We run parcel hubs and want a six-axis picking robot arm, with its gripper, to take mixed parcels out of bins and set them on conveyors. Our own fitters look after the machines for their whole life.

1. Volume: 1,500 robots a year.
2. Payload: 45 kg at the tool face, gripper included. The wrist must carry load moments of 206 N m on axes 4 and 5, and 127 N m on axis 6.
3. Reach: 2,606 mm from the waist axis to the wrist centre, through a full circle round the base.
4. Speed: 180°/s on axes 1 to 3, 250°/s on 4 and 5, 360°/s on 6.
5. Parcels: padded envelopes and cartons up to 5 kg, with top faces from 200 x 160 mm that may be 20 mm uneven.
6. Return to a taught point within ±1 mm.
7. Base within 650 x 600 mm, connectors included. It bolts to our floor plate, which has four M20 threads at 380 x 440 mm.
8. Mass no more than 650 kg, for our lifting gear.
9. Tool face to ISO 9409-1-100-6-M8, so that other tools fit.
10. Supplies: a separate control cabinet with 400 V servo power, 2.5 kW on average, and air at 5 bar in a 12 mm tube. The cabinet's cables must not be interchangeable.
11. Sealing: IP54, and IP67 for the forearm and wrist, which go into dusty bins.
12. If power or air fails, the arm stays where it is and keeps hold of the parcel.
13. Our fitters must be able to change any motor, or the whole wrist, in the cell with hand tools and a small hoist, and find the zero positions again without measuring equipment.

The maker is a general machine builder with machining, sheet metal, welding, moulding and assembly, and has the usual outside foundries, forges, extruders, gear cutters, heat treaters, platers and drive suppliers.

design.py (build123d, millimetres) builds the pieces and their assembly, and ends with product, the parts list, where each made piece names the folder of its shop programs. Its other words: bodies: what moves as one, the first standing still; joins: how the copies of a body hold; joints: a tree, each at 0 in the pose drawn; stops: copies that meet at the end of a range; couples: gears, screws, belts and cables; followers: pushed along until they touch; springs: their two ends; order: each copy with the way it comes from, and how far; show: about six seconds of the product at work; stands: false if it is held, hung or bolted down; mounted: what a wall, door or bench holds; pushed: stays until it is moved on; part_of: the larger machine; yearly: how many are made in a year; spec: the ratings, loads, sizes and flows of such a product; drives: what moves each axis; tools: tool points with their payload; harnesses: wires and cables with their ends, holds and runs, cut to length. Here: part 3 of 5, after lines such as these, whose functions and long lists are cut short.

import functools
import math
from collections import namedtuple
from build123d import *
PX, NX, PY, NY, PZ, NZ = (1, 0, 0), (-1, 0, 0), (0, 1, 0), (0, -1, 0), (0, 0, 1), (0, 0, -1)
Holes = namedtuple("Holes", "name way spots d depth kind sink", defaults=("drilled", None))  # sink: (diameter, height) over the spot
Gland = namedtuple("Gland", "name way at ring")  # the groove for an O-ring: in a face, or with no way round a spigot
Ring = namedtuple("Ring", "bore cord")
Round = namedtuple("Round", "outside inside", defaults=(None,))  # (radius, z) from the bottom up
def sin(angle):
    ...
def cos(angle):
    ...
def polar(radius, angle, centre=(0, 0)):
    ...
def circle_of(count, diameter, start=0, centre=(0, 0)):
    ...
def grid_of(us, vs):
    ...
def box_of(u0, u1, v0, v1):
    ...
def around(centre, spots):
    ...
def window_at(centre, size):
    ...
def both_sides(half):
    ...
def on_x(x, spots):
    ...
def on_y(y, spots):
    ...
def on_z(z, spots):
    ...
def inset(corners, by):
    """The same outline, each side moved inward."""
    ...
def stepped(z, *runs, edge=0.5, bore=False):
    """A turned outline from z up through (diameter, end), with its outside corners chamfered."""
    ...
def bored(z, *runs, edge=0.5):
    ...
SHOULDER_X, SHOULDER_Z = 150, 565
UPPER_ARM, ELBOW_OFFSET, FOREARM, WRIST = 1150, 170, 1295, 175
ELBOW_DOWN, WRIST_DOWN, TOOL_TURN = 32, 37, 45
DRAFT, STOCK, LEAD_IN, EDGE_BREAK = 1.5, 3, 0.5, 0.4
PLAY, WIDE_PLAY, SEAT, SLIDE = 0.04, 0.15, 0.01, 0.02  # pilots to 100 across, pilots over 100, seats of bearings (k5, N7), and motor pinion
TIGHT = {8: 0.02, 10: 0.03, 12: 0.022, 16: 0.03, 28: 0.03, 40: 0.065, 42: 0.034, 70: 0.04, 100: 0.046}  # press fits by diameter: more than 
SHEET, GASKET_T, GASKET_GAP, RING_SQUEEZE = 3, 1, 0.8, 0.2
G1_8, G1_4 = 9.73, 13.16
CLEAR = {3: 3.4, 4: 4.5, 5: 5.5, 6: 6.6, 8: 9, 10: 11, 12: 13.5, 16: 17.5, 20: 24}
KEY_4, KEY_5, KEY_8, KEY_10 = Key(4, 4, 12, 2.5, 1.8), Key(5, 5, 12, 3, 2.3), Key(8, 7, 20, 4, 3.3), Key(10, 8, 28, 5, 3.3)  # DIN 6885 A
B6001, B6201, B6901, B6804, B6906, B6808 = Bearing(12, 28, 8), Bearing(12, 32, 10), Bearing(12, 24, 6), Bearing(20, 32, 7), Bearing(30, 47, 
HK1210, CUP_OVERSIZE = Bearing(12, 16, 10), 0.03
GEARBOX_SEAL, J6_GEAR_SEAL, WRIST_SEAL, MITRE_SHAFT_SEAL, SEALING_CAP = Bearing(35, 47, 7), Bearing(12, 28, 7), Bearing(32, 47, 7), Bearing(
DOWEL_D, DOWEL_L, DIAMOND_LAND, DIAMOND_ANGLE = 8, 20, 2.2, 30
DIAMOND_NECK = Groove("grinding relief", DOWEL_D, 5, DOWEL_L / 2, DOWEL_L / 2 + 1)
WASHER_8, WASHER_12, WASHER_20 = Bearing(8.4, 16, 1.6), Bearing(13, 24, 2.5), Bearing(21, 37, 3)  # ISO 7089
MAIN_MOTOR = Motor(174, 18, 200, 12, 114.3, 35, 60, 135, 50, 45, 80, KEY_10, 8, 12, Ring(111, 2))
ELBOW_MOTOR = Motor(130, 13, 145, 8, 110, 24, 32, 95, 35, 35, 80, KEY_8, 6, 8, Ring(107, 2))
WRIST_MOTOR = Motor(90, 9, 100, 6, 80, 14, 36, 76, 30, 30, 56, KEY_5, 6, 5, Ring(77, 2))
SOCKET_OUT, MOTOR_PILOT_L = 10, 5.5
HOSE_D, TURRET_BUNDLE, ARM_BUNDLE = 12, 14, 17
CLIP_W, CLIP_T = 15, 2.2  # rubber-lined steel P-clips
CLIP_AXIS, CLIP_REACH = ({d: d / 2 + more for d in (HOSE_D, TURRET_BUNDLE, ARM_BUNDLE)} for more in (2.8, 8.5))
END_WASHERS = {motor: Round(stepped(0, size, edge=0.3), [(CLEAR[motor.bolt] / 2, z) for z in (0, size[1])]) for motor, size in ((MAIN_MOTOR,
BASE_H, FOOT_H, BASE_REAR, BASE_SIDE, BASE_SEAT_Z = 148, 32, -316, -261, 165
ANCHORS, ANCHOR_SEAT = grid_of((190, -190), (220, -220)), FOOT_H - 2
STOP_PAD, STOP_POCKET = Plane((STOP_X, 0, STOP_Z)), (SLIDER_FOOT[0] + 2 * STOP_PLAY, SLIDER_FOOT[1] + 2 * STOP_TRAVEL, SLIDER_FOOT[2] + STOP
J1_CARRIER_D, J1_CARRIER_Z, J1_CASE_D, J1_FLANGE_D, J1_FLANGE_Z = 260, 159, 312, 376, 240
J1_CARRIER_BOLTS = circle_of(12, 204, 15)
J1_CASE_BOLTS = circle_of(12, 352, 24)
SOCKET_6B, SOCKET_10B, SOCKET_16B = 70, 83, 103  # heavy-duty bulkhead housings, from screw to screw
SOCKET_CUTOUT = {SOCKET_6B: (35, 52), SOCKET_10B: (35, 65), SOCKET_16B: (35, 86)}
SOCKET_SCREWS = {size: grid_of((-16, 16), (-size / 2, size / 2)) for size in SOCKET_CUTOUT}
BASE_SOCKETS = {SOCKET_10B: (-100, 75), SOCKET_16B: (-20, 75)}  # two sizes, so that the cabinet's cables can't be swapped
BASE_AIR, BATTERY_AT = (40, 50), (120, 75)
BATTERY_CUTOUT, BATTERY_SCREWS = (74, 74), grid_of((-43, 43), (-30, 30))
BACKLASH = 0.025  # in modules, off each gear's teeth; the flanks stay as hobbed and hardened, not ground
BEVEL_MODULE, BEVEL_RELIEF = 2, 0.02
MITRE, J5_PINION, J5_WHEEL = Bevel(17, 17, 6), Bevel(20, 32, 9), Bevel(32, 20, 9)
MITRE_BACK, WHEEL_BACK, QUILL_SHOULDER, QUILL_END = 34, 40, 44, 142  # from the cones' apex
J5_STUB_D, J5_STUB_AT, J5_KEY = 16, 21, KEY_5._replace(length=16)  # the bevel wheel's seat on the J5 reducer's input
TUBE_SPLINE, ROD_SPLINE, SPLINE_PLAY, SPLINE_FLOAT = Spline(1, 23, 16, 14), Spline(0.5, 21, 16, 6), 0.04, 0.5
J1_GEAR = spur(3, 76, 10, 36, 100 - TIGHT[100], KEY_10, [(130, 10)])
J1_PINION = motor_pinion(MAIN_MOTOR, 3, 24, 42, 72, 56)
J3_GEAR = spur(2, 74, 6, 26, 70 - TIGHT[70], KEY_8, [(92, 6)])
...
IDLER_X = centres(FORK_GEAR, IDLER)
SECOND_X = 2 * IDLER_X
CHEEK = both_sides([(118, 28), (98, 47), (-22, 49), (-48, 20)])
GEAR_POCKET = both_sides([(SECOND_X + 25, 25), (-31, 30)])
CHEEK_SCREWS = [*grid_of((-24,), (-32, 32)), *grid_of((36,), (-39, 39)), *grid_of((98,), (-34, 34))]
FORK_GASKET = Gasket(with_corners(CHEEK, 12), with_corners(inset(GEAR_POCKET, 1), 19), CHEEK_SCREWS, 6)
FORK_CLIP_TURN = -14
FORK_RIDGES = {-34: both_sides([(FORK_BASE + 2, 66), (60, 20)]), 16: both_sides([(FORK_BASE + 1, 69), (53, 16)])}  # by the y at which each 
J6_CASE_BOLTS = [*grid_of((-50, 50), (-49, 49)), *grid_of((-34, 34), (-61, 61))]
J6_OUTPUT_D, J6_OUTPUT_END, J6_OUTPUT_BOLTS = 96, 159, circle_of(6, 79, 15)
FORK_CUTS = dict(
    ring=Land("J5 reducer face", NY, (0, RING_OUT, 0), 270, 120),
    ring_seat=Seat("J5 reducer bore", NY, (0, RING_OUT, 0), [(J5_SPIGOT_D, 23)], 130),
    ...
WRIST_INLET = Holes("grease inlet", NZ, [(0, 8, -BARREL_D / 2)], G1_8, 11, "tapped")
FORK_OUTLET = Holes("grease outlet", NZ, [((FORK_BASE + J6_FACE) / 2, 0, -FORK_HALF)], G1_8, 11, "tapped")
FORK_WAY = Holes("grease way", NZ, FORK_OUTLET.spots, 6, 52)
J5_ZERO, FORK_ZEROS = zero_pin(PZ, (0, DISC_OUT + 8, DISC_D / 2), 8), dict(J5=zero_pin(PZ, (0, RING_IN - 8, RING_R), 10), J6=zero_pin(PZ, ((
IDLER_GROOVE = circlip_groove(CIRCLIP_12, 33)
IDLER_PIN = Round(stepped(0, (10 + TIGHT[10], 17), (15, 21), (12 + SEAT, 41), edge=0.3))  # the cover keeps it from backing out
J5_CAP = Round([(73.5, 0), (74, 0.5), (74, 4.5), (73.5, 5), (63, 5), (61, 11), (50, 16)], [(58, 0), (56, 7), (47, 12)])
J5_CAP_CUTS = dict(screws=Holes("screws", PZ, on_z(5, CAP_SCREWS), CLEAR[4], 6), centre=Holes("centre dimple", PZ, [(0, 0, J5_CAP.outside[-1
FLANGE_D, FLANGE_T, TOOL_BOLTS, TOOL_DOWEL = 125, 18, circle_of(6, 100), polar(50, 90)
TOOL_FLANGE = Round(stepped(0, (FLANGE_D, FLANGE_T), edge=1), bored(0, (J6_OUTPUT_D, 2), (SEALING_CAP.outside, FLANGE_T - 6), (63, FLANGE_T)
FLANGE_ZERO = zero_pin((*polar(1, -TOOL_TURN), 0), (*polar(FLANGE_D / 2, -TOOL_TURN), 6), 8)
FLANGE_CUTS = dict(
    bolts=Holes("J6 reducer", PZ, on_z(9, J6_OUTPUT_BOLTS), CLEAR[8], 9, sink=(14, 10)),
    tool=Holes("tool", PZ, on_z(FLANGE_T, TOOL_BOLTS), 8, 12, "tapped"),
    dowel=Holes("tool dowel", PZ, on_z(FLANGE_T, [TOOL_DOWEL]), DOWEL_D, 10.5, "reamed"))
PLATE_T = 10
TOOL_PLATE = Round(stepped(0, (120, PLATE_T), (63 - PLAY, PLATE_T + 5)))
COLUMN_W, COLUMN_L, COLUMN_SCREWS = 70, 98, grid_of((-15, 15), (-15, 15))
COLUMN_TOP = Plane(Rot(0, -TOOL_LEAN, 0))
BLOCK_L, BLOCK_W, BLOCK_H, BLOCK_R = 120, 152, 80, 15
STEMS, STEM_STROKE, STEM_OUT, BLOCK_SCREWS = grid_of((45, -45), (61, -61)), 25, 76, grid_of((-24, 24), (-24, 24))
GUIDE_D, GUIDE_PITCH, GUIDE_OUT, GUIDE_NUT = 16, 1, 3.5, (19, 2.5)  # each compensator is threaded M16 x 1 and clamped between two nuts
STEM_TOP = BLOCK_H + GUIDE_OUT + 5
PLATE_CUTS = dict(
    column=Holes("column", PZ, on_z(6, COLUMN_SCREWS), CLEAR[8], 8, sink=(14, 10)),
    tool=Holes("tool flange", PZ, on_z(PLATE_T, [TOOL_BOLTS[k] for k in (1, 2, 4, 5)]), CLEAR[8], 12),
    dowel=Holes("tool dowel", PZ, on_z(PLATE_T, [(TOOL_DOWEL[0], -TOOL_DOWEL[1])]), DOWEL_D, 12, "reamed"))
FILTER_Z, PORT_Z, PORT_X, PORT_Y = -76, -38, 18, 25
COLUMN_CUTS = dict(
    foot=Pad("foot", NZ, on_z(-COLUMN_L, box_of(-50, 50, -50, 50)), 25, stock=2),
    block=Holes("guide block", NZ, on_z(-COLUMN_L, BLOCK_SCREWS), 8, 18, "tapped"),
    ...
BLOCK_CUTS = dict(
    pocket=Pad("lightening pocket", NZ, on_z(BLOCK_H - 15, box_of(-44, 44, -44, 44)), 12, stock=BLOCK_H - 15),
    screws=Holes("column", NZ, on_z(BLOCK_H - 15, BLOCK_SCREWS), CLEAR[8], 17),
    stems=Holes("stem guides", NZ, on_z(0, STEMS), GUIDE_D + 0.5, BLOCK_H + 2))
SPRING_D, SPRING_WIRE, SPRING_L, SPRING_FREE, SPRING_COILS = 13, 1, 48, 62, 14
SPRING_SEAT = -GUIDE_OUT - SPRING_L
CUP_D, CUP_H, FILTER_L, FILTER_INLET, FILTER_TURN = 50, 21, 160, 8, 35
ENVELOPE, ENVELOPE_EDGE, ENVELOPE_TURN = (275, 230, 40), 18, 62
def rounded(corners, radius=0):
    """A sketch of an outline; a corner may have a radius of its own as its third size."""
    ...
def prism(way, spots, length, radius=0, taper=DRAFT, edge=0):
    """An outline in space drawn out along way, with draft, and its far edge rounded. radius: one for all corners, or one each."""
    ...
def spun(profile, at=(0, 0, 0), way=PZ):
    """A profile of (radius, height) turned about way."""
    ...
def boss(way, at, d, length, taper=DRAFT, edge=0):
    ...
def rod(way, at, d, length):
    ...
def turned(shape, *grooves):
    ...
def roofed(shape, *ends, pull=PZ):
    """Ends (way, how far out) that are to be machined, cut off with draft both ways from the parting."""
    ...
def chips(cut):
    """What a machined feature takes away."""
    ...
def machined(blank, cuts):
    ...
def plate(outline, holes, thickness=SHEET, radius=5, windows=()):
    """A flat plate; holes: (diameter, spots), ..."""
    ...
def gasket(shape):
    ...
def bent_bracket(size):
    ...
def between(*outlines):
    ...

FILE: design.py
def make_elbow_side_cover():
    return plate(SIDE_COVER, [(CLEAR[6], SIDE_COVER_SCREWS)])


def make_angle_bracket():
    return bent_bracket(ELBOW_ANGLE)


def make_user_plate():
    ejector = [(CLEAR[4], around(USER_AIR, EJECTOR_SCREWS)), *((d + 0.5, around(USER_AIR, [at])) for d, at in EJECTOR_BOSSES.items())]
    return plate(USER_PLATE, [(CLEAR[6], USER_SCREWS), (4, around(USER_SOCKET, SOCKET_SCREWS[SOCKET_6B])), *ejector], 4, windows=[window_at(USER_SOCKET, SOCKET_CUTOUT[SOCKET_6B])])


def make_user_gasket():
    return gasket(USER_GASKET)


def gear_cover_body():
    outward = (cos(J3_LUG_ANGLE), 0, sin(J3_LUG_ANGLE))
    with BuildPart() as part:
        add(prism(PX, on_x(ELBOW_FRONT - STOCK, J3_LUG_WEB), 80, 5))
        add(prism(PX, on_x(ELBOW_FRONT, J3_LUG_ROOT), J4_FACE - ELBOW_FRONT - 3, 3))
        split(bisect_by=Plane(Vector(outward) * (J3_LUG[0][0] - 3), z_dir=outward), keep=Keep.BOTTOM)
        add(prism(PY, on_y(J3_LUG_Y[0], [polar(across, J3_LUG_ANGLE + 90, polar(out, J3_LUG_ANGLE)) for out, across in J3_LUG]), J3_LUG_Y[1] - J3_LUG_Y[0], 3, 0))
        add(prism(PX, on_x(ELBOW_FRONT - STOCK, GEAR_COVER), GEAR_COVER_T + STOCK, 12, 2, 4))
        front = ELBOW_FRONT + GEAR_COVER_T
        add(spun([(0, front - 2), (99, front - 2), (93, front + 6, 8), (92, J4_FACE + STOCK), (0, J4_FACE + STOCK)], (0, 0, ELBOW_OFFSET), PX))
        add(boss(PX, (front - 2, *WRIST_MOTOR_AT["J4"]), 80, 15, 30, 5))  # bulge over the J4 pinion
        for a in COVER_RIBS:
            add(between(*(on_x(x, [polar(w, a + 90, polar(r, a, (0, ELBOW_OFFSET))) for r, w in box_of(84, end, -half, half)]) for x, end, half in ((front - 2, 115, 7), (J4_FACE - 4, 94, 4)))))
    return part.part


def gear_cover_casting():
    """The bore is recessed at the back, for the clamps that hold the cover while its joint face is milled."""
    return gear_cover_body() - [boss(PX, (ELBOW_FRONT - 10, 0, ELBOW_OFFSET), d, depth, 2) for d, depth in ((126, 70), (146, 17))]


def make_gearbox_cover():
    return machined(gear_cover_casting(), dict(GEAR_COVER_CUTS, zero=J4_ZERO))


# ================================================================ forearm and wrist
def make_forearm_adapter():
    return machined(turned(ADAPTER), dict(ADAPTER_CUTS, zero=ADAPTER_ZERO))


@functools.cache
def forearm_body():
    seat = FOREARM_END - END_FLANGE
    flange = [(0, FOREARM_ROOT - 9), (ROOT_D / 2, FOREARM_ROOT - 9), (ROOT_D / 2, ROOT_FLANGE - ROOT_BEVEL), (ROOT_D / 2 - ROOT_BEVEL - 9, ROOT_FLANGE + 9), (0, ROOT_FLANGE + 9)]
    scallop = lambda out, y, z: [(y * (u + out), z * (v + out)) for u, v in ((14.5, 48.5), (48.5, 14.5), (80, 13.5), (80, 80), (13.5, 80))]
    with BuildPart() as part:
        add(roofed(spun([(0, ROOT_FLANGE), (64, ROOT_FLANGE), *FOREARM_TUBE, (END_D / 2, FOREARM_END + 9), (0, FOREARM_END + 9)], way=PX), (PX, FOREARM_END + 4)))
        add(roofed(spun(flange, way=PX), (NX, 4 - FOREARM_ROOT), (PX, ROOT_FLANGE + 4)))
        for y, z in grid_of((1, -1), (1, -1)):
            add(between(on_x(seat, scallop(0, y, z)), on_x(1058, scallop(0, y, z)), on_x(985, scallop(12, y, z))), mode=Mode.SUBTRACT)
        for x in FOREARM_PADS:
            add(prism(PZ, on_z(40, box_of(x - 14, x + 14, -41, 41)), PAD_TOP + 2 - 40, 13, 5))
    return part.part


def forearm_room():
    return spun([(0, FOREARM_BORE[0][1]), *FOREARM_BORE, (0, FOREARM_BORE[-1][1])], way=PX)


def make_forearm():
    with BuildPart() as part:
        add(machined(forearm_body() - forearm_room(), FOREARM_CUTS))
        add(spun(box_of(ROOT_SEAT_D / 2, ROOT_D, ROOT_FLANGE, ROOT_FLANGE + 5), way=PX), mode=Mode.SUBTRACT)
    return part.part


def make_hose_arm():
    return plate(HOSE_ARM, [(CLEAR[6], [(0, y) for y in PAD_HOLES]), (6, [(0, CLIP_SCREW_Y)])], HOSE_ARM_T)


@functools.cache
def wrist_body():
    neck = lambda x, right, left, half: Plane.YZ.offset(x) * rounded([(right + 1, -half, 12), (left - 1, -half, 12), (left, 0, 0), (left - 1, half, 12), (right + 1, half, 12), (right, 0, 0)])
    with BuildPart() as part:
        loft([neck(-142, -46, 46, 42), neck(-116, -40, 40, 30), neck(-70, -49, 40, 30), neck(0, -49, 40, 30)], ruled=True)
        for side in (1, -1):  # gussets
            add(between(on_z(side * 26, box_of(-146, -112, -11, 11)), on_z(side * 60, box_of(-146, -139.5, -6, 6))))
        for d, start, end in ((76, WRIST_FACE - 9, -150), (END_D, WRIST_FACE - 4, -139)):
            add(roofed(rod(NX, (0, 0, 0), d, 200), (NX, -start), (PX, end)))
        for d, start, end in ((DISC_D, DISC_OUT - 4, DISC_IN + 2), (BARREL_D, DISC_OUT, BARREL_END + STOCK)):
            add(roofed(rod(PY, (0, -100, 0), d, 200), (NY, -start), (PY, end)))
    return part.part


def wrist_room():
    with BuildPart() as room:
        add(rod(NX, (0, 0, 0), 40, 215))
        add(boss(PY, (0, -110, 0), 72, 138, 0, 6))
    return room.part


def make_wrist_body():
    with BuildPart() as part:
        add(machined(wrist_body() - wrist_room(), dict(WRIST_CUTS, inlet=WRIST_INLET, zero=J5_ZERO)))
        with Locations(Plane.YZ):
            add(chips(QUILL_GROOVE), mode=Mode.SUBTRACT)
    return part.part


@functools.cache
def fork_body():
    with BuildPart() as part:
        with BuildSketch(Plane.XZ.offset(-RING_IN)):
            Circle(RING_R)
            Polygon(*both_sides([(J6_FACE + STOCK, FORK_HALF), (FORK_BASE, FORK_HALF), polar(RING_R - 0.5, 72)]), (J6_FACE + STOCK + 1.3, 0), align=None)
        extrude(amount=RING_IN - RING_OUT + 9)
        add(prism(PY, on_y(RING_IN, box_of(FORK_BASE, J6_FACE + STOCK, -FORK_HALF, FORK_HALF)), CHEEK_IN - RING_IN, [3, 0, 0, 3], 0))
        for y, ridge in FORK_RIDGES.items():
            add(prism(NY, on_y(CHEEK_IN + 4, ridge), CHEEK_IN + 4 - y, [0, 20, 20, 0], 0))
        add(prism(NY, on_y(CHEEK_OUT + 9, CHEEK), CHEEK_OUT + 9 - CHEEK_IN, 12, 0, 3))
    return roofed(part.part, (NY, 4 - RING_OUT), (PY, CHEEK_OUT + STOCK))

def fork_room():
    return [rod(NY, (0, RING_IN + 1, 0), J5_SPIGOT_D - 2 * STOCK, 40), prism(PY, on_y(GEAR_FLOOR_Y + STOCK, inset(GEAR_POCKET, STOCK)), 50, 17, 0)]


def make_wrist_fork():
    return machined(fork_body() - fork_room(), dict(FORK_CUTS, outlet=FORK_OUTLET, way=FORK_WAY, **FORK_ZEROS))


def make_fork_gasket():
    return gasket(FORK_GASKET)


def make_fork_cover():
    return plate(CHEEK, [(CLEAR[6], CHEEK_SCREWS)], radius=12)


def make_wrist_cap():
    return machined(spun([*J5_CAP.outside, (0, J5_CAP.outside[-1][1]), (0, J5_CAP.inside[-1][1]), *reversed(J5_CAP.inside)]), J5_CAP_CUTS)


def make_tool_flange():
    return machined(turned(TOOL_FLANGE), dict(FLANGE_CUTS, zero=FLANGE_ZERO))


# ================================================================ gears and shafts
def keyway(key, d, z):
    """A closed keyway on the +x side of a shaft."""
    with BuildPart() as slot:
        with BuildSketch(Plane((d / 2 - key.in_shaft, 0, z), PZ, PX)):
            SlotOverall(key.length, key.w)
        extrude(amount=key.h)
    return slot.part


def hub_keyway(key, d, start, end):
    return prism(PZ, on_z(start, box_of(0, round(d) / 2 + key.in_hub, -key.w / 2, key.w / 2)), end - start, taper=0)


def half_tooth(module, teeth, radius, thinned):
    """Half the angle that an involute tooth covers at this radius."""
    involute = lambda a: math.tan(a) - a
    pitch = module * teeth / 2
    at = math.acos(min(pitch * cos(20) / radius, 1))
    return math.degrees((math.pi * module / 2 - thinned) / 2 / pitch + involute(math.radians(20)) - involute(at))


def toothed(blank, gear, start, end, thinned):
    """A blank with the teeth of a spur gear or a spline; one tooth lies on +x."""
    pitch = gear.module * gear.teeth / 2
    root, tip = pitch - 1.25 * gear.module, pitch + gear.module + 0.1
    foot = max(pitch * cos(20), root + 0.15 * gear.module)
    gap = lambda r, side: polar(r, 180 / gear.teeth + side * (180 / gear.teeth - half_tooth(gear.module, gear.teeth, r, thinned)))
    with BuildSketch() as space:
        with BuildLine():
            for side in (1, -1):
                ThreePointArc(gap(foot, side), gap(pitch, side), gap(tip, side))
            Polyline(gap(foot, 1), gap(root, 1), gap(root, -1), gap(foot, -1))
            Polyline(gap(tip, 1), gap(tip + 1, 0), gap(tip, -1))
        make_face()
    with BuildPart() as part:
        add(blank)
        cutter = extrude(Pos(0, 0, start) * space.sketch, end - start, mode=Mode.PRIVATE)
        with PolarLocations(0, gear.teeth):
            add(cutter, clean=False, mode=Mode.SUBTRACT)
    return part.part


def splined(blank, spline, start):
    return toothed(blank, spline, start, start + spline.length, SPLINE_PLAY)


def broach_outline(spline):
    """The section of a splined bore: the shaft's teeth at their full thickness, with room over their tips."""
    radii = [spline.module * (spline.teeth / 2 + height) for height in (-0.9, -0.55, -0.2, 0.2, 0.65, 1.15)]
    flank = [(r, half_tooth(spline.module, spline.teeth, r, 0)) for r in radii]
    return [polar(r, 360 * k / spline.teeth - a) for k in range(spline.teeth) for r, a in both_sides(flank)]


def broached(blank, spline):
    with BuildPart() as part:
        add(blank)
        with BuildSketch():
            Polygon(*broach_outline(spline), align=None)
        extrude(amount=blank.bounding_box().max.Z, clean=False, mode=Mode.SUBTRACT)
    return part.part


def spur_gear(gear, *grooves):
    with BuildPart() as blank:
        add(turned(gear.blank, *grooves))
        if gear.key:
            add(hub_keyway(gear.key, gear.bore, 0, gear.blank.outside[-1][1]), mode=Mode.SUBTRACT)
    return toothed(blank.part, gear, gear.start, gear.end, BACKLASH * gear.module)


def cone_of(gear):
    """A bevel gear's pitch angle and cone distance. Its apex is the origin, and it lies below."""
    return math.degrees(math.atan2(gear.teeth, gear.mate)), BEVEL_MODULE * math.hypot(gear.teeth, gear.mate) / 2


def on_cone(gear, share, height):
    """(radius, z) at this share of the cone distance; height: over the pitch cone, as at the heel."""
    angle, distance = cone_of(gear)
    return share * (distance * sin(angle) + height * cos(angle)), share * (height * sin(angle) - distance * cos(angle))


def bevel_gap(gear):
    """Half a tooth space at the heel, as (across, height) from the root up."""
    teeth = gear.teeth / cos(cone_of(gear)[0])
    pitch = BEVEL_MODULE * teeth / 2
    flank = [polar(pitch + h * BEVEL_MODULE, 180 / teeth - half_tooth(BEVEL_MODULE, teeth, pitch + h * BEVEL_MODULE, BACKLASH * BEVEL_MODULE)) for h in (-0.8, -0.15, 0.5, 1.2)]
    flank = [(v + BEVEL_RELIEF, u - pitch) for u, v in flank]
    return [(0.4, -1.25 * BEVEL_MODULE), (flank[0][0] - 0.2, -1.08 * BEVEL_MODULE), *flank]


def bevel_rim(gear):
    """The blank's outline over the teeth, from behind the heel to inside the toe."""
    toe = 1 - gear.face / cone_of(gear)[1]
    return [on_cone(gear, 1, -1.9 * BEVEL_MODULE), on_cone(gear, 1, BEVEL_MODULE), on_cone(gear, toe, BEVEL_MODULE)]


def bevel_gear(gear, blank):
    half = bevel_gap(gear)
    outline = [*half, (0, 2 * BEVEL_MODULE), *((-v, h) for v, h in reversed(half))]
    space = between(*([(on_cone(gear, share, h)[0], share * v, on_cone(gear, share, h)[1]) for v, h in outline] for share in (0.5, 1.06)))
    with BuildPart() as part:
        add(turned(blank))
        with PolarLocations(0, gear.teeth, 180 / gear.teeth):
            add(space, clean=False, mode=Mode.SUBTRACT)
    return part.part


def bevel_blank(gear, hub, bore):
    """hub, bore: the outlines behind the teeth; the face is dished inside the toe."""
    rim = bevel_rim(gear)
    dish = on_cone(gear, 1 - gear.face / cone_of(gear)[1], -1.6 * BEVEL_MODULE)
    floor = dish[1] - (3 if gear.teeth > gear.mate else 0)
    return Round([*hub, (hub[-1][0], rim[0][1]), *rim], [*bore, (bore[-1][0], floor), *([(dish[0] - 1, floor)] if floor < dish[1] else []), dish, (rim[-1][0] - 0.3, rim[-1][1])])


def mitre_blank():
    r = (12 - TIGHT[12]) / 2
    return bevel_blank(MITRE, [(7.3, -MITRE_BACK), (10, -MITRE_BACK + 1.4)], [(r + 0.3, -MITRE_BACK), (r, -MITRE_BACK + 0.3)])


def wheel_blank():
    r = (J5_STUB_D - TIGHT[J5_STUB_D]) / 2
    return bevel_blank(J5_WHEEL, [(13.5, -WHEEL_BACK), (14, -WHEEL_BACK + 0.5), (14, -29), (28, -29)], [(r + 0.3, -WHEEL_BACK), (r, -WHEEL_BACK + 0.3)])


def quill_blank():
    """The shank is relieved between its two bearing seats."""
    tail, bearing = TAIL_PLAY - QUILL_END, B6906.bore + SEAT
    shank = stepped(tail, (B6001.outside + TIGHT[28], COUPLING_X + 0.5), (bearing, COUPLING_X + B6906.width), (B6906.bore - 2 * PLAY, -QUILL_SHOULDER - B6906.width), (bearing, -QUILL_SHOULDER), (33, 0))
    bore = bored(tail, (MITRE_SHAFT_SEAL.outside - SEAT, MITRE_SHAFT_SEAL_X + MITRE_SHAFT_SEAL.width), (15, NEEDLE_X), (HK1210.outside - SEAT, -MITRE_BACK - 0.5), (21, 0))
    return bevel_blank(J5_PINION, shank[:-2], bore[:-2])


def make_mitre_gear():
    with BuildPart() as part:
        add(bevel_gear(MITRE, mitre_blank()))
        add(hub_keyway(KEY_4, 12, -MITRE_BACK, 0), mode=Mode.SUBTRACT)
    return part.part


def make_bevel_wheel():
    with BuildPart() as part:
        add(bevel_gear(J5_WHEEL, wheel_blank()))
        add(hub_keyway(J5_KEY, J5_STUB_D, -WHEEL_BACK, 0), mode=Mode.SUBTRACT)
    return part.part


def make_bevel_quill():
    return bevel_gear(J5_PINION, quill_blank())


def make_j1_centre_gear():
    return spur_gear(J1_GEAR)


def make_j1_pinion():
    return spur_gear(J1_PINION)


def make_j3_centre_gear():
    return spur_gear(J3_GEAR)


def make_j3_pinion():
    return spur_gear(J3_PINION)


def make_j4_gear():
    return spur_gear(J4_GEAR, J4_GEAR_GROOVE)


def make_j4_pinion():
    return spur_gear(J4_PINION)


def make_j5_gear():
    return broached(spur_gear(J5_GEAR), TUBE_SPLINE)


def make_j5_pinion():
    return spur_gear(J5_SPUR_PINION)


def make_j6_gear():
    return splined(spur_gear(J6_GEAR, J6_GEAR_NECK), ROD_SPLINE, J6_GEAR_NECK.end)


def make_j6_pinion():
    return spur_gear(J6_PINION)


def make_fork_gear():
    return spur_gear(FORK_GEAR)


def make_idler_gear():
    return spur_gear(IDLER)


def keyed_shaft(blank, keys):
    with BuildPart() as part:
        add(blank)
        add([keyway(KEY_4, ROD_D, z) for z in keys], mode=Mode.SUBTRACT)
    return part.part


def make_cross_shaft():
    return machined(keyed_shaft(turned(CROSS_SHAFT), CROSS_KEYS), dict(thread=CROSS_THREAD))


def make_mitre_shaft():
    return splined(keyed_shaft(turned(MITRE_SHAFT, MITRE_SHAFT_NECK, MITRE_SHAFT_GROOVE), [MITRE_KEY]), ROD_SPLINE, MITRE_SHAFT_X)


def make_drive_tube():
    return spun(box_of(TUBE_D / 2 - TUBE_WALL, TUBE_D / 2, 0, TUBE_END - TUBE_START))


def make_tube_end():
    return splined(turned(SPLINED_END, TUBE_END_NECK), TUBE_SPLINE, 0)


def make_drive_shaft():
    return machined(rod(PZ, (0, 0, 0), ROD_D, ROD_END - ROD_START), dict(pins=ROD_PINS))


def make_shaft_coupling():
    return broached(machined(turned(SHAFT_COUPLING), dict(pin=COUPLING_PIN)), ROD_SPLINE)


def make_coupling_sleeve():
    return broached(turned(COUPLING), TUBE_SPLINE)


def make_bearing_cartridge():
    return turned(CARTRIDGE)


def make_outer_spacer():
    return turned(OUTER_SPACERS[SPACER_L])


def make_outer_gear_spacer():
    return turned(OUTER_SPACERS[GEAR_SPACER_L])


def make_inner_spacer():
    return turned(INNER_SPACERS[SPACER_L])


def make_inner_gear_spacer():
    return turned(INNER_SPACERS[GEAR_SPACER_L])


def make_steady_bush():
    return turned(STEADY) - chips(STEADY_PIN)


def make_idler_pin():
    return turned(IDLER_PIN, IDLER_GROOVE)


def make_main_end_washer():
    return turned(END_WASHERS[MAIN_MOTOR])


def make_elbow_end_washer():
    return turned(END_WASHERS[ELBOW_MOTOR])


def make_wrist_end_washer():
    return turned(END_WASHERS[WRIST_MOTOR])


def make_fork_end_washer():
    return turned(FORK_END_WASHER)


# ================================================================ gripper
def make_tool_plate():
    return machined(turned(TOOL_PLATE), PLATE_CUTS)


def make_gripper_column():
    with BuildPart() as bar:
        with BuildSketch(Plane.XY.offset(-COLUMN_L)):
            Rectangle(COLUMN_W, COLUMN_W)
        extrude(amount=COLUMN_L + COLUMN_W)
        split(bisect_by=COLUMN_TOP, keep=Keep.BOTTOM)
    return machined(bar.part, COLUMN_CUTS)


def make_guide_block():
    with BuildPart() as block:
        with BuildSketch():
            RectangleRounded(BLOCK_L, BLOCK_W, BLOCK_R)
        extrude(amount=BLOCK_H)
    return machined(block.part, BLOCK_CUTS)


# ================================================================ bought parts
CAP_HEAD = {3: (5.5, 2.5), 4: (7, 3), 5: (8.5, 4), 6: (10, 5), 8: (13, 6), 10: (16, 8), 12: (18, 10), 16: (24, 14), 20: (30, 17)}  # ISO 4762: head, key
BUTTON_HEAD = {4: (7.6, 2.2, 2.5), 5: (9.5, 2.75, 3), 6: (10.5, 3.3, 4)}  # ISO 7380: head, height, key
PUSH_IN_12 = [(G1_4 / 2, -7), (G1_4 / 2, 0), (9.9, 0), (9.9, 23), (8, 23), (8, 26), (6.1, 26), (6.1, 3)]  # G1/4 to 12 mm tube


def with_socket(shape, top, key, depth):
    with BuildPart() as part:
        add(shape)
        with BuildSketch(Plane.XY.offset(top)):
            RegularPolygon(key / 2, 6, major_radius=False)
        extrude(amount=-depth, mode=Mode.SUBTRACT)
    return part.part


def shank(d, length):
    return [(0, -length), (d / 2 - 0.6, -length), (d / 2, 0.6 - length), (d / 2, 0)]


def make_cap_screw(d, length):
    head, key = CAP_HEAD[d]
    return with_socket(spun([*shank(d, length), (head / 2, 0), (head / 2, 0.9 * d), (head / 2 - 0.09 * d, d), (0, d)]), d, key, 0.55 * d)


def make_anchor_bolt():
    return make_cap_screw(20, ANCHOR_SEAT + WASHER_20.width)


def make_button_screw(d, length):
    head, high, key = BUTTON_HEAD[d]
    return with_socket(spun([*shank(d, length), (head / 2, 0), (head / 2, 0.15 * high), (0.42 * head, 0.6 * high), (0.26 * head, high), (0, high)]), high, key, 0.6 * high)


def make_screw_plug():
    return with_socket(spun([*shank(G1_8, 8), (7, 0), (7, 3), (0, 3)]), 3, 5, 5)


def make_taper_plug():
    return with_socket(spun([*shank(G1_8, 8), (0, 0)]), 0, 5, 4)


def make_guide_nut():
    with BuildPart() as part:
        with BuildSketch():
            RegularPolygon(GUIDE_NUT[0] / 2, 6, major_radius=False)
            Circle(GUIDE_D / 2, mode=Mode.SUBTRACT)
        extrude(amount=GUIDE_NUT[1])
    return part.part


def make_washer(size):
    return spun(box_of(size.bore / 2, size.outside / 2, 0, size.width))


def make_spring_pin():
    return turned(Round(stepped(-16, (ROD_PIN_D, 0), edge=0.2), [(ROD_PIN_D / 2 - ROD_PIN_WALL, z) for z in (-16, 0)]))


def make_circlip(clip):
    r, lug = clip.groove / 2, 2 * clip.hole
    with BuildPart() as part:
        with BuildSketch():
            with Locations((0, 0.2 * clip.back)):
                Circle(r + 0.8 * clip.back)
            Rectangle(3 * lug, r + clip.lug, align=(Align.CENTER, Align.MAX))
            Circle(r + clip.lug, mode=Mode.INTERSECT)
            Circle(r, mode=Mode.SUBTRACT)
            Rectangle(lug, 2 * r, align=(Align.CENTER, Align.MAX), mode=Mode.SUBTRACT)
            with Locations(*grid_of((-lug, lug), [-math.sqrt((r + clip.lug - clip.hole) ** 2 - lug ** 2)])):
                Circle(clip.hole / 2, mode=Mode.SUBTRACT)
        extrude(amount=clip.thick)
    return part.part


def make_bore_circlip(clip):
    r, lug = clip.groove / 2, 2.5 * clip.hole
    with BuildPart() as part:
        with BuildSketch():
            Circle(r)
            with Locations((0, -0.2 * clip.back)):
                Circle(r - 0.8 * clip.back, mode=Mode.SUBTRACT)
            Rectangle(3 * lug, r, align=(Align.CENTER, Align.MAX))
            Circle(r, mode=Mode.INTERSECT)
            Circle(r - clip.lug, mode=Mode.SUBTRACT)
            Rectangle(lug, 2 * r, align=(Align.CENTER, Align.MAX), mode=Mode.SUBTRACT)
            with Locations(*grid_of((-lug, lug), [-math.sqrt((r - clip.lug + clip.hole) ** 2 - lug ** 2)])):
                Circle(clip.hole / 2, mode=Mode.SUBTRACT)
        extrude(amount=clip.thick)
    return part.part


def make_sealing_cap(size):
    r, high = size.outside / 2, size.width
    return spun([(r - 2, 0), (r - 0.5, 0), (r, 1), (r, high), (0, high), (0, high - 2), (r - 2, high - 2)])


def make_needle_bearing():
    return turned(Round(stepped(0, (HK1210.outside + CUP_OVERSIZE, HK1210.width)), bored(0, (HK1210.bore + PLAY, HK1210.width))))


def make_dowel():
    return turned(Round(stepped(0, (DOWEL_D, DOWEL_L), edge=0.8)))


def make_diamond_pin():
    """Its shank is pressed in (p6); its head slides in (g6), bears on two lands only, and gives way along x."""
    tip = math.sqrt(DOWEL_D ** 2 - DIAMOND_LAND ** 2) / 2 + DIAMOND_LAND / 2 * cos(DIAMOND_ANGLE) / sin(DIAMOND_ANGLE)
    waist = tip * sin(DIAMOND_ANGLE) / cos(DIAMOND_ANGLE)
    with BuildPart() as part:
        add(turned(Round(stepped(0, (DOWEL_D + TIGHT[DOWEL_D], DOWEL_L / 2), (DOWEL_D - SEAT, DOWEL_L), edge=0.8)), DIAMOND_NECK))
        with BuildSketch(Plane.XY.offset(DOWEL_L / 2)):
            Circle(DOWEL_D)
            Polygon((waist, 0), (0, tip), (-waist, 0), (0, -tip), align=None, mode=Mode.SUBTRACT)
        extrude(amount=DOWEL_L / 2, mode=Mode.SUBTRACT)
    return part.part


def make_key(key):
    with BuildPart() as part:
        with BuildSketch():
            SlotOverall(key.length, key.w)
        extrude(amount=key.h)
    return part.part


def race(bearing):
    r, third = bearing.bore / 2 + 0.16 * (bearing.outside - bearing.bore), bearing.width / 3
    return [(r, 0), (r, third), (r - 0.3, third), (r - 0.3, 2 * third), (r, 2 * third), (r, bearing.width)]


def make_inner_ring(bearing):
    return turned(Round(race(bearing), bored(0, (bearing.bore, bearing.width), edge=0.3)))


def make_outer_ring(bearing):
    return turned(Round(stepped(0, (bearing.outside, bearing.width), edge=0.3), [(r + 0.05, z + play) for (r, z), play in zip(race(bearing), (0, 0.02, 0.02, -0.02, -0.02, 0))]))


def make_shaft_seal(d, outside, width):
    r, big = d / 2, outside / 2
    return spun([(r + 1, 0), (big, 0), (big, width), (big - 2, width), (big - 2, 2), (r + 3, 2), (r + 3, width - 2), (r, width - 3)])


def make_v_ring():
    """It is stretched onto the snout: its bore is drawn 2% under size."""
    r, big, fitted = 0.98 * V_RING.bore / 2, V_RING.outside / 2, V_RING.width
    return spun([(r, 0), (big, 0), (big, 5), (r + 3, 5.6), (big + 0.5, fitted - 0.8), (big, fitted + 0.2), (r + 1.2, 6.8), (r, 5)])


def make_o_ring(bore, cord):
    with BuildPart() as part:
        Torus((bore + cord) / 2, cord / 2)
    return part.part


def make_eye_bolt():
    with BuildPart() as part:
        add(spun([*shank(12, 20.5), (15, 0), (15, 4), (9, 10), (0, 10)]))
        with Locations(Plane.XZ * Pos(0, 26.5)):
            Torus(20.5, 5.5)
    return part.part


def make_buffer():
    return spun([*shank(10, 20), (25, 0), (25, 30, 6), (0, 30)])


def make_hole_plug():
    return spun([(0, -6), (8.5, -6), (9.5, -3.4), (9, -3), (9, 0), (11, 0), (10, 2), (0, 2.5)])


def make_clip(d):
    with BuildPart() as part:
        with BuildSketch(Plane.XZ):
            with Locations((0, CLIP_AXIS[d])):
                Circle(CLIP_AXIS[d])
            Rectangle(CLIP_REACH[d] + CLIP_W / 2, CLIP_T, align=(Align.MIN, Align.MIN))
            with Locations((0, CLIP_AXIS[d])):
                Circle(d / 2, mode=Mode.SUBTRACT)
        extrude(amount=CLIP_W / 2, both=True)
        with Locations((CLIP_REACH[d], 0, CLIP_T)):
            Hole(3.2)
    return part.part


def make_socket(size):
    half = size / 2
    with BuildPart() as part:
        add(plate(box_of(-21.5, 21.5, -half - 5, half + 5), [(CLEAR[4], SOCKET_SCREWS[size])], 4))
        add(prism(PZ, on_z(4, box_of(-21.5, 21.5, 7 - half, half - 7)), 25, 5, 0))
        add(prism(PZ, on_z(22, box_of(-17, 17, 10 - half, half - 10)), 8, 3, 0), mode=Mode.SUBTRACT)
        add(prism(NZ, on_z(0, box_of(-17, 17, 10 - half, half - 10)), 14, 3, 0))
        add(prism(PZ, on_z(12, both_sides([(-31, half - 4), (4, half - 4), (4, half - 8), (-26, half - 8)])), 9, 0, 0))  # locking lever
    return part.part


def make_battery_box():
    with BuildPart() as part:
        add(plate(box_of(-50, 50, -44, 44), [(CLEAR[4], BATTERY_SCREWS)], 4))
        add(prism(PZ, on_z(4, box_of(-37, 37, -39, 39)), 8, 6, edge=2))
        add(prism(NZ, on_z(0, box_of(-36, 36, -36, 36)), 62, 8, 0))
    return part.part


def fitting(profile, flats, start, high):
    with BuildPart() as part:
        with BuildSketch(Plane.XY.offset(start)):
            RegularPolygon(flats / 2, 6, major_radius=False)
            Circle(flats / 2 - 1.5, mode=Mode.SUBTRACT)
        extrude(amount=high)
        add(spun(profile))
    return part.part


def make_air_union():
    return fitting([(3.1, -20), (6, -20), (6, -7), *PUSH_IN_12, (3.1, 3)], 20, 0, 5.5)


def make_hose_fitting():
    return fitting([(4, -7), *PUSH_IN_12, (4, 3)], 20, 0, 5.5)


def make_silencer():
    return fitting([*shank(G1_8, 6), (5.9, 0), (5.9, 4), (5, 4), (4, 16), (0, 16)], 12, 0, 4)


def make_ejector():
    with BuildPart() as part:
        add(prism(NZ, on_z(0, EJECTOR_BODY), EJECTOR_L, 2, 0))
        add([rod(PZ, (*at, 0), d, 4) for d, at in EJECTOR_BOSSES.items()])
        add([rod(PX, at, 14, SOCKET_OUT) for at in (EJECTOR_SUPPLY, EJECTOR_SOCKET)])
        add([rod(PX, EJECTOR_SUPPLY, 6.2, 16), *(chip for port in EJECTOR_PORTS for chip in chips(port))], mode=Mode.SUBTRACT)
    return part.part


def make_vacuum_filter():
    with BuildPart() as part:
        add(fitting([(0, -7), (G1_4 / 2, -7), (G1_4 / 2, 0), (9.4, 0), (9.4, FILTER_L + 10, 3), (0, FILTER_L + 10)], 19, 0, 8))
        add(rod(PX, (0, 0, FILTER_L), 16, FILTER_INLET + 16))
        add([rod(PZ, (0, 0, -7), 6, FILTER_L + 10), rod(PX, (0, 0, FILTER_L), 5, FILTER_INLET), rod(PX, (FILTER_INLET, 0, FILTER_L), HOSE_D + 0.2, 16)], mode=Mode.SUBTRACT)
    return part.part


def make_tube_fitting():
    return fitting([(1.25, -4), (2.5, -4), (2.5, 0), (4.9, 0), (4.9, 14.5), (4, 14.5), (4, 16.7), (2.1, 16.7), (2.1, 1.7), (1.25, 1.7)], 10, 0, 4)


def make_cup_fitting():
    return fitting([(2, -12), (4, -12), (4, -5), (6.9, -5), (6.9, 0), (4.865, 0), (4.865, 7.5), (2, 7.5)], 14, -5, 5)


def make_cup():
    return spun([(4, -5), (9, -5), (9, -11), (CUP_D / 2, 1 - CUP_H), (CUP_D / 2, -CUP_H), (CUP_D / 2 - 2, -CUP_H), (10, -16.6), (4, -16.6)])


def make_stem_guide():
    return turned(Round(stepped(-GUIDE_OUT, (GUIDE_D, BLOCK_H + GUIDE_OUT)), bored(-GUIDE_OUT, (10.05, BLOCK_H + GUIDE_OUT), edge=0.2)))


def make_stem():
    return turned(Round(stepped(-STEM_OUT, (16, SPRING_SEAT), (10, BLOCK_H + GUIDE_OUT), (14, STEM_TOP)), bored(-STEM_OUT, (G1_8, 10 - STEM_OUT), (4, STEM_TOP - 6), (5, STEM_TOP), edge=0.2)))


def make_stem_spring():
    return spun(box_of(SPRING_D / 2 - SPRING_WIRE, SPRING_D / 2, 0, SPRING_L))


def make_envelope():
    long, wide, thick = ENVELOPE
    with BuildPart() as part:
        for z, back in ((0, ENVELOPE_EDGE), (-0.42 * thick, 4), (-0.5 * thick, 0), (-0.58 * thick, 4), (-thick, 2 * ENVELOPE_EDGE)):
            with BuildSketch(Plane.XY.offset(z)):
                RectangleRounded(long - 2 * back, wide - 2 * back, 6 + back / 3)
        loft(ruled=True)
    return part.part


# Servo motors: the flange's face is z = 0 and the shaft points up.
def octagon(across, diagonal):
    a, b = across / 2, diagonal * math.sqrt(2) - across / 2
    return both_sides([(a, b), (b, a), (-b, a), (-a, b)])


def motor_section(motor):
    return octagon(motor.flange - 4, motor.circle / 2 - CAP_HEAD[motor.screw][0] / 2 - 1)


def motor_sockets(motor):
    """Mouth and way of the power socket, on the brake, and of the encoder's socket."""
    back = -motor.thick - motor.stator - motor.brake
    if motor == WRIST_MOTOR:
        return ((35, 0, back - SOCKET_OUT), NZ), ((0, 0, back - motor.encoder - 4), NZ)
    power = ((motor.flange / 2 + 16, 0, back + motor.brake), PZ) if motor == MAIN_MOTOR else ((motor.flange / 2 - 2 + SOCKET_OUT, 0, back + motor.brake / 2), PX)
    return power, ((motor.cap / 2 + SOCKET_OUT, 0, back - motor.encoder / 2), PX)


def motor_gland(motor):
    return Gland("pilot", None, (0, 0, MOTOR_PILOT_L / 2), motor.ring)


def shaft_thread(motor):
    return Holes("draw bolt", PZ, [(0, 0, motor.out)], motor.bolt, round(2.3 * motor.bolt), "tapped")


def make_stator(motor):
    with BuildPart() as part:
        add(Pos(0, 0, -motor.thick) * plate(octagon(motor.flange, motor.circle / 2 + motor.screw + 2), [(CLEAR[motor.screw], circle_of(4, motor.circle, 45))], motor.thick, 2))
        add(prism(NZ, on_z(-motor.thick, motor_section(motor)), motor.stator, 3, 0))
        add(turned(Round(stepped(-1, (motor.pilot - (PLAY if motor.pilot <= 100 else WIDE_PLAY), MOTOR_PILOT_L)))))
        add(chips(motor_gland(motor)), mode=Mode.SUBTRACT)
        add(turned(Round(stepped(-300, (motor.shaft + 0.06, 8 - motor.thick - motor.stator), (motor.flange / 2 + 1, -motor.thick - 8), (motor.shaft + 5.06, 9)))), mode=Mode.SUBTRACT)
    return part.part


def make_rotor(motor):
    back = -motor.thick - motor.stator
    with BuildPart() as part:
        add(turned(Round(stepped(back - motor.brake - 8, (motor.shaft, back + 8.1), (motor.flange / 2, -motor.thick - 8.1), (motor.shaft + 5, motor.collar), (motor.shaft, motor.out)))))
        add(chips(shaft_thread(motor)), mode=Mode.SUBTRACT)
        add(keyway(motor.key, motor.shaft, 0.62 * motor.out), mode=Mode.SUBTRACT)
    return part.part


def make_brake(motor):
    at, way = motor_sockets(motor)[0]
    with BuildPart() as part:
        add(prism(NZ, on_z(-motor.thick - motor.stator, motor_section(motor)), motor.brake, 3, 0, 2))
        add(rod(tuple(-Vector(way)), at, 14 if motor == WRIST_MOTOR else 24, SOCKET_OUT + 3))
        if motor == MAIN_MOTOR:
            add(prism(NZ, on_z(at[2] - SOCKET_OUT, box_of(at[0] - 22, at[0] + 14, -14, 14)), 30, 4, 0, 3))
        add(rod(NZ, (0, 0, 0), motor.shaft + 0.06, 300), mode=Mode.SUBTRACT)
    return part.part

def make_encoder(motor):
    (at, way), back = motor_sockets(motor)[1], -motor.thick - motor.stator - motor.brake
    with BuildPart() as part:
        add(boss(NZ, (0, 0, back), motor.cap, motor.encoder, 2, 5))
        add(rod(tuple(-Vector(way)), at, 14, SOCKET_OUT + 3))
        add(rod(NZ, (0, 0, back), motor.shaft + 1, 10), mode=Mode.SUBTRACT)
    return part.part


# Each O-ring lies between the grease and the ring of bolts.
UNIT_RINGS = {f"{joint} reducer {part}": Gland("", way, (0, 0, z), Ring(*ring)) for joint, part, way, z, ring in (
    ("J1", "case", PZ, J1_FLANGE_Z, (300, 3)), ("J1", "carrier", NZ, J1_CARRIER_Z, (127, 3)), ("J2", "case", None, 12, (241, 3)), ("J2", "carrier", PZ, HUB_SEAT_Y, (100, 3)),
    ("J3", "case", None, 57, (199, 3)), ("J3", "carrier", PZ, HEAD_IN + 4, (100, 3)), ("J4", "case", None, 161, (127, 3)), ("J4", "carrier", PZ, J4_OUTPUT_END, (70, 2)),
    ("J5", "case", PZ, -J5_CASE_END, (124, 2)), ("J5", "carrier", NZ, -J5_CARRIER_Y, (77, 2)), ("J6", "case", NZ, J6_FACE, (70, 2)), ("J6", "carrier", PZ, J6_OUTPUT_END, (55, 2)))}
INPUT_KEYS = dict(J1=(KEY_10, 100, 280), J3=(KEY_8, 70, 23), J4=(KEY_4, J4_STUB_D, 144), J5=(J5_KEY, J5_STUB_D, (J5_STUB_AT + WHEEL_BACK) / 2), J6=(KEY_4, 12, SECOND_X + 24))


def flipped(spots):
    return [(u, -v) for u, v in spots]


UNIT_THREADS = {
    "J1 reducer carrier": Holes("", NZ, on_z(J1_CARRIER_Z, J1_CARRIER_BOLTS), 16, 28, "tapped"), "J2 reducer carrier": Holes("", PZ, on_z(HUB_SEAT_Y, flipped(J2_CARRIER_BOLTS)), 12, 22, "tapped"),
    "J3 reducer carrier": Holes("", PZ, on_z(HEAD_IN + 4, J3_CARRIER_BOLTS), 12, 22, "tapped"), "J4 reducer carrier": Holes("", PZ, on_z(J4_OUTPUT_END, J4_OUTPUT_BOLTS), 8, 19, "tapped"),
    "J5 reducer carrier": Holes("", NZ, on_z(-J5_CARRIER_Y, J5_CARRIER_BOLTS), 8, 18, "tapped"), "J5 reducer case": Holes("", PZ, on_z(-J5_CASE_END, CAP_SCREWS), 4, 10, "tapped"),
    "J6 reducer carrier": Holes("", PZ, on_z(J6_OUTPUT_END, J6_OUTPUT_BOLTS), 8, 18, "tapped")}


def reducer_case(joint, shape, bolts):
    with BuildPart() as part:
        add(turned(shape))
        add(chips(bolts), mode=Mode.SUBTRACT)
        add(chips(UNIT_RINGS[joint + " reducer case"]), mode=Mode.SUBTRACT)
    return part.part


def reducer_carrier(joint, shape):
    return machined(turned(shape), dict(bolts=UNIT_THREADS[joint + " reducer carrier"], ring=UNIT_RINGS.get(joint + " reducer carrier")))


def reducer_input(joint, shape):
    return turned(shape) - keyway(*INPUT_KEYS[joint])


def make_j1_reducer_case():
    shape = Round(stepped(168, (J1_CASE_D, 226), (J1_FLANGE_D - WIDE_PLAY, J1_FLANGE_Z), (268, 253), edge=1), bored(168, (J1_CARRIER_D + 0.1, 185), (284.1, 220), (J1_CARRIER_D + 0.1, 248), (110.1, 253)))
    return reducer_case("J1", shape, Holes("", NZ, on_z(226, J1_CASE_BOLTS), CLEAR[12], 14))


def make_j1_reducer_carrier():
    return reducer_carrier("J1", Round(stepped(J1_CARRIER_Z, (J1_CARRIER_D - WIDE_PLAY, 185.05), (284, 219.95), (J1_CARRIER_D, 247)), bored(J1_CARRIER_Z, (110.1, 190), (130.1, 230), (110.1, 247))))


def make_j1_reducer_input():
    return reducer_input("J1", Round(stepped(172, (110, 190.05), (130, 229.95), (110, J1_GEAR_Z), (100, 298)), bored(172, (76, 298))))


def make_j2_reducer_case():
    shape = Round(stepped(4, (J2_SPIGOT_D - WIDE_PLAY, WALL_LEFT), (J2_CASE_D, 61), edge=1), bored(4, (J2_CARRIER_D + 0.1, 24), (244.1, 54), (J2_CARRIER_D + 0.1, 61)))
    return reducer_case("J2", shape, Holes("", PZ, on_z(47, J2_CASE_BOLTS), CLEAR[12], 27, sink=(20, 15)))


def make_j2_reducer_carrier():
    return reducer_carrier("J2", Round(stepped(6, (J2_CARRIER_D, 24.05), (244, 53.95), (J2_CARRIER_D - WIDE_PLAY, HUB_SEAT_Y)), bored(6, (60.1, 48), (76.1, 64), (60.1, HUB_SEAT_Y))))


def make_j2_reducer_input():
    return turned(Round(stepped(-10, (60, 48.05), (76, 63.95)), bored(-10, (MAIN_MOTOR.shaft, 63.95)))) - hub_keyway(KEY_10, MAIN_MOTOR.shaft, -10, 64)


def make_j3_reducer_case():
    shape = Round(stepped(40, (178, 52), (J3_SPIGOT_D - WIDE_PLAY, J3_FACE), (J3_CASE_D, 105), edge=1), bored(40, (80.1, 45), (J3_CARRIER_D + 0.1, 66), (192.1, 98), (J3_CARRIER_D + 0.1, 105)))
    return reducer_case("J3", shape, Holes("", PZ, on_z(91, J3_CASE_BOLTS), CLEAR[10], 29, sink=(18, 15)))


def make_j3_reducer_carrier():
    return reducer_carrier("J3", Round(stepped(46, (J3_CARRIER_D, 66.05), (192, 97.95), (J3_CARRIER_D - WIDE_PLAY, HEAD_IN + 4)), bored(46, (80.1, 60), (96.1, 90), (80.1, HEAD_IN + 4))))


def make_j3_reducer_input():
    return reducer_input("J3", Round(stepped(10, (70, J3_GEAR_Y), (80, 60.05), (96, 89.95), (80, 104)), bored(10, (54, 104))))


def make_j4_reducer_case():
    shape = Round(stepped(152, (J4_SPIGOT_D - WIDE_PLAY, J4_FACE), (J4_CASE_D, J4_CASE_END), edge=1), bored(152, (52.1, 155), (J4_OUTPUT_D + 0.1, 185), (132.1, 240), (J4_OUTPUT_D + 0.1, J4_CASE_END)))
    return reducer_case("J4", shape, Holes("", PZ, on_z(235, J4_CASE_BOLTS), CLEAR[8], 65, sink=(14, 20)))


def make_j4_reducer_carrier():
    return reducer_carrier("J4", Round(stepped(156, (J4_OUTPUT_D, 185.05), (132, 239.95), (J4_OUTPUT_D - WIDE_PLAY, J4_OUTPUT_END)), bored(156, (52.1, 175), (66.1, 225), (52.1, J4_OUTPUT_END))))


def make_j4_reducer_input():
    start, shoulder = J4_GEAR_X + J4_STUB_AT + 1, J4_GEAR_X + J4_GEAR.blank.outside[-1][1]
    return reducer_input("J4", Round(stepped(start, (J4_STUB_D, shoulder), (52, 175.05), (66, 224.95), (52, 250)), bored(start, (33, 250))))


def make_j5_reducer_case():
    shape = Round(stepped(64, (J5_SPIGOT_D - WIDE_PLAY, -RING_OUT), (172, 112), (148, -J5_CASE_END), edge=1), bored(64, (J5_CARRIER_D + 0.1, 94), (140.1, 112), (J5_CARRIER_D + 0.1, 126), (30.1, -J5_CASE_END)))
    return machined(reducer_case("J5", shape, Holes("", PZ, on_z(112, J5_CASE_BOLTS), CLEAR[6], 20)), dict(cap=UNIT_THREADS["J5 reducer case"]))


def make_j5_reducer_carrier():
    return reducer_carrier("J5", Round(stepped(-J5_CARRIER_Y, (J5_CARRIER_D - 2 * SEAT, 94.05), (140, 111.95), (J5_CARRIER_D, 125)), bored(-J5_CARRIER_Y, (30.1, 80), (44.1, 110), (30.1, 125))))


def make_j5_reducer_input():
    return reducer_input("J5", Round(stepped(J5_STUB_AT, (J5_STUB_D, WHEEL_BACK), (20, 60), (30, 80.05), (44, 109.95), (30, 130))))


def make_j6_reducer_case():
    with BuildPart() as part:
        add(Pos(0, 0, J6_FACE) * plate(both_sides([(61, 54), (42, FORK_HALF), (-42, FORK_HALF), (-61, 54)]), [(CLEAR[6], J6_CASE_BOLTS)], 22))
        add(turned(Round(stepped(J6_FACE - 3.5, (56 - PLAY, J6_FACE + 2), (120, 156), edge=1))))
        add(turned(Round(stepped(90, (24.1, 122), (108.1, 140), (J6_OUTPUT_D + 0.1, 170), edge=0.2))), mode=Mode.SUBTRACT)
        add(chips(UNIT_RINGS["J6 reducer case"]), mode=Mode.SUBTRACT)
    return part.part


def make_j6_reducer_carrier():
    return reducer_carrier("J6", Round(stepped(122.05, (108, 139.95), (J6_OUTPUT_D - PLAY, J6_OUTPUT_END)), bored(122.05, (36.1, 140), (24.1, J6_OUTPUT_END))))


def make_j6_reducer_input():
    return reducer_input("J6", Round(stepped(SECOND_X + CROSS_SHAFT_Y, (12, SECOND_X + MITRE_BACK), (24, 122.05), (36, 139.95), (24, 152))))


# ================================================================ where everything sits
FLOOR = Location()
ARM = Pos(SHOULDER_X, 0, SHOULDER_Z)
HEAD = ARM * Pos(0, 0, UPPER_ARM)
ELBOW = HEAD * Rot(0, ELBOW_DOWN, 0)
FORE = ELBOW * Pos(0, 0, ELBOW_OFFSET)
CENTRE = FORE * Pos(FOREARM, 0, 0)
FORK = CENTRE * Rot(0, WRIST_DOWN, 0)
GRIPPER = Pos((FORK * Pos(WRIST + PLATE_T, 0, 0)).position)
BLOCK = GRIPPER * Pos(0, 0, -COLUMN_L - BLOCK_H)
CUP_FACE = BLOCK * Pos(0, 0, -STEM_OUT - CUP_H)


def seat(frame, at, way, x=None):
    return frame * Plane(at, x or (PY if abs(way[0]) > 0.5 else PX if abs(way[0]) < 1e-9 else None), way).location


def up(place, z):
    return place * Pos(0, 0, z)


def point(frame, *at):
    return [round(v, 3) for v in (frame * Pos(*(at or (0, 0, 0)))).position]


def heading(frame, way):
    return [round(v, 6) for v in (frame * Pos(*way)).position - frame.position]


GEAR_TURN = dict(J4=0, J5=180, J6=WRIST_DOWN)
LINE = {j: seat(FORE, (0, 0, 0), PX) * Rot(0, 0, turn) for j, turn in GEAR_TURN.items()}
REDUCER = dict(J1=FLOOR, J2=seat(ARM, (0, 0, 0), PY), J3=seat(ELBOW, (0, 0, 0), PY), J4=LINE["J4"], J5=seat(FORK, (0, 0, 0), NY), J6=seat(FORK, (0, 0, 0), PX))
INPUT = {j: REDUCER[j] * Rot(0, 0, turn) for j, turn in dict(J1=J1_MOTOR_ANGLE, J2=90, J3=180, J4=0, J6=180).items()}
INPUT["J5"] = seat(CENTRE, (0, 0, 0), NY) * Rot(0, 0, 180 / J5_WHEEL.teeth)
MOTORS = dict(J1=MAIN_MOTOR, J2=MAIN_MOTOR, J3=ELBOW_MOTOR, J4=WRIST_MOTOR, J5=WRIST_MOTOR, J6=WRIST_MOTOR)
MOTOR_NAME = {MAIN_MOTOR: "Main motor", ELBOW_MOTOR: "Elbow motor", WRIST_MOTOR: "Wrist motor"}
# The J1 motor's sockets face the cover, so that its leads keep away from the twisting bundles
MOTOR = dict(J1=seat(FLOOR, (*J1_MOTOR_AT, J1_MOTOR_Z), NZ, NY), J2=seat(ARM, (0, J2_MOTOR_Y, 0), PY, NZ), J3=seat(ELBOW, (J3_MOTOR_AT[0], J3_MOTOR_Y, 0), PY, PZ),
             **{j: seat(ELBOW, (MOTOR_X, *WRIST_MOTOR_AT[j]), PX, side) for j, side in dict(J4=PZ, J5=PY, J6=NZ).items()})


def meshing(joint):
    """The turn at which a wrist motor's pinion falls into its gear."""
    (gear, pinion), angle = WRIST_PAIRS[joint], WRIST_MOTOR_ANGLE[joint]
    return angle + 180 + 180 / pinion.teeth - (GEAR_TURN[joint] - angle) * gear.teeth / pinion.teeth


ROTOR = dict(J1=seat(FLOOR, (*J1_MOTOR_AT, J1_MOTOR_Z), NZ, (*polar(1, J1_MOTOR_ANGLE + 180 / J1_PINION.teeth), 0)), J2=MOTOR["J2"], J3=MOTOR["J3"] * Rot(0, 0, 90 + 180 / J3_PINION.teeth),
             **{j: seat(ELBOW, (MOTOR_X, *at), PX) * Rot(0, 0, meshing(j)) for j, at in WRIST_MOTOR_AT.items()})
CROSS = [seat(FORK, (x, 0, 0), PY) for x in (0, SECOND_X)]
IDLER_AT = seat(FORK, (IDLER_X, 0, 0), PY)
OVER = Rot(180, 0, 0)
QUILL = up(LINE["J5"], FOREARM)
REAR_FACE = seat(FLOOR, (BASE_REAR - GASKET_GAP - 4, 0, 0), PX)
USER_FACE = seat(ELBOW, (ELBOW_FRONT + GASKET_GAP, 0, 0), PX)
HOOD = ELBOW * HOOD_SEAM.offset(GASKET_GAP).location
EJECTOR = USER_FACE * Pos(*USER_AIR)
SLEEVE = up(QUILL, COUPLING_X) * OVER
MITRE_LINE = up(LINE["J6"], FOREARM)
FLANGE = seat(FORK, (WRIST - FLANGE_T, 0, 0), PX, PZ)
PLATE = seat(FORK, (WRIST + PLATE_T, 0, 0), NX, PZ)
DUCT, TURRET_COVER = DUCT_PLANE.offset(DUCT_PLATE_T + GASKET_GAP).location, TURRET_SEAM.offset(GASKET_GAP).location
SLIDER = STOP_PAD.offset(-STOP_POCKET[2]).location
STOP_PADS = [ARM * Pos(side * J3_STOP[0], ARM_PARTING, J3_STOP[1]) * Rot(0, side * (90 + J3_STOP_SLOPE), 0) * Rot(DRAFT, 0, 0) * Pos(0, J3_STOP_Y - ARM_PARTING) for side in (1, -1)]
CLIPS = [seat(FORE, (x, CLIP_SCREW_Y - CLIP_REACH[HOSE_D], PAD_TOP), NZ, PY) for x in FOREARM_PADS]
CLIPS.append(seat(FORK, on_y(CHEEK_OUT + GASKET_GAP + SHEET, CHEEK_SCREWS)[0], PY, NZ) * Rot(0, 0, FORK_CLIP_TURN) * Pos(-CLIP_REACH[HOSE_D], 0, 0))
STEM = [BLOCK * Pos(x, y, 0) for x, y in STEMS]
PORTS = [seat(GRIPPER, (math.copysign(PORT_X, x), math.copysign(PORT_Y, y), PORT_Z), (0, math.copysign(1, y), 0)) for x, y in STEMS]
FILTER = seat(GRIPPER, (-COLUMN_W / 2, 0, FILTER_Z), NX, (0, sin(FILTER_TURN), cos(FILTER_TURN)))
SOCKETS = [*(REAR_FACE * Pos(*at) * OVER for at in BASE_SOCKETS.values()), USER_FACE * Pos(*USER_SOCKET, 4)]
UNION, HOSE_FITTING = REAR_FACE * Pos(*BASE_AIR) * OVER, up(EJECTOR, 4)
BATTERY = REAR_FACE * Pos(*BATTERY_AT) * OVER

# Standard parts come in sets. PLACES: where each piece's copies sit; SETS and RIDERS: their names by set and by body.
PLACES, SETS, RIDERS = {}, {}, {}


def fit(name, piece, body, places):
    for place in places:
        PLACES.setdefault(piece, []).append(place)
        copy = f"{piece}-{len(PLACES[piece])}"
        SETS.setdefault(name, []).append((copy, place))
        RIDERS.setdefault(body, []).append(copy)


def over(frame, holes, lift=0):
    return [up(seat(frame, spot, holes.way), lift) for spot in holes.spots]


def ring(frame, spots, z):
    return [frame * Pos(u, v, z) for u, v in spots]


def fit_key(name, body, shaft, key, d, z):
    fit(name, f"Key {key.w}x{key.h}x{key.length}", body, [seat(shaft, (d / 2 - key.in_shaft, 0, z), PX, PZ)])


def fit_bearing(name, size, inner_body, outer_body, place):
    fit(name, f"Bearing {size} inner ring", inner_body, [place])
    fit(name, f"Bearing {size} outer ring", outer_body, [place])


def fit_ring(name, body, frame, gland):
    bore, cord = gland.ring
    fit(name + " ring", f"O-ring {bore}x{cord}", body, [up(seat(frame, gland.at, gland.way or PZ), (RING_SQUEEZE - 0.5) * cord if gland.way else 0)])
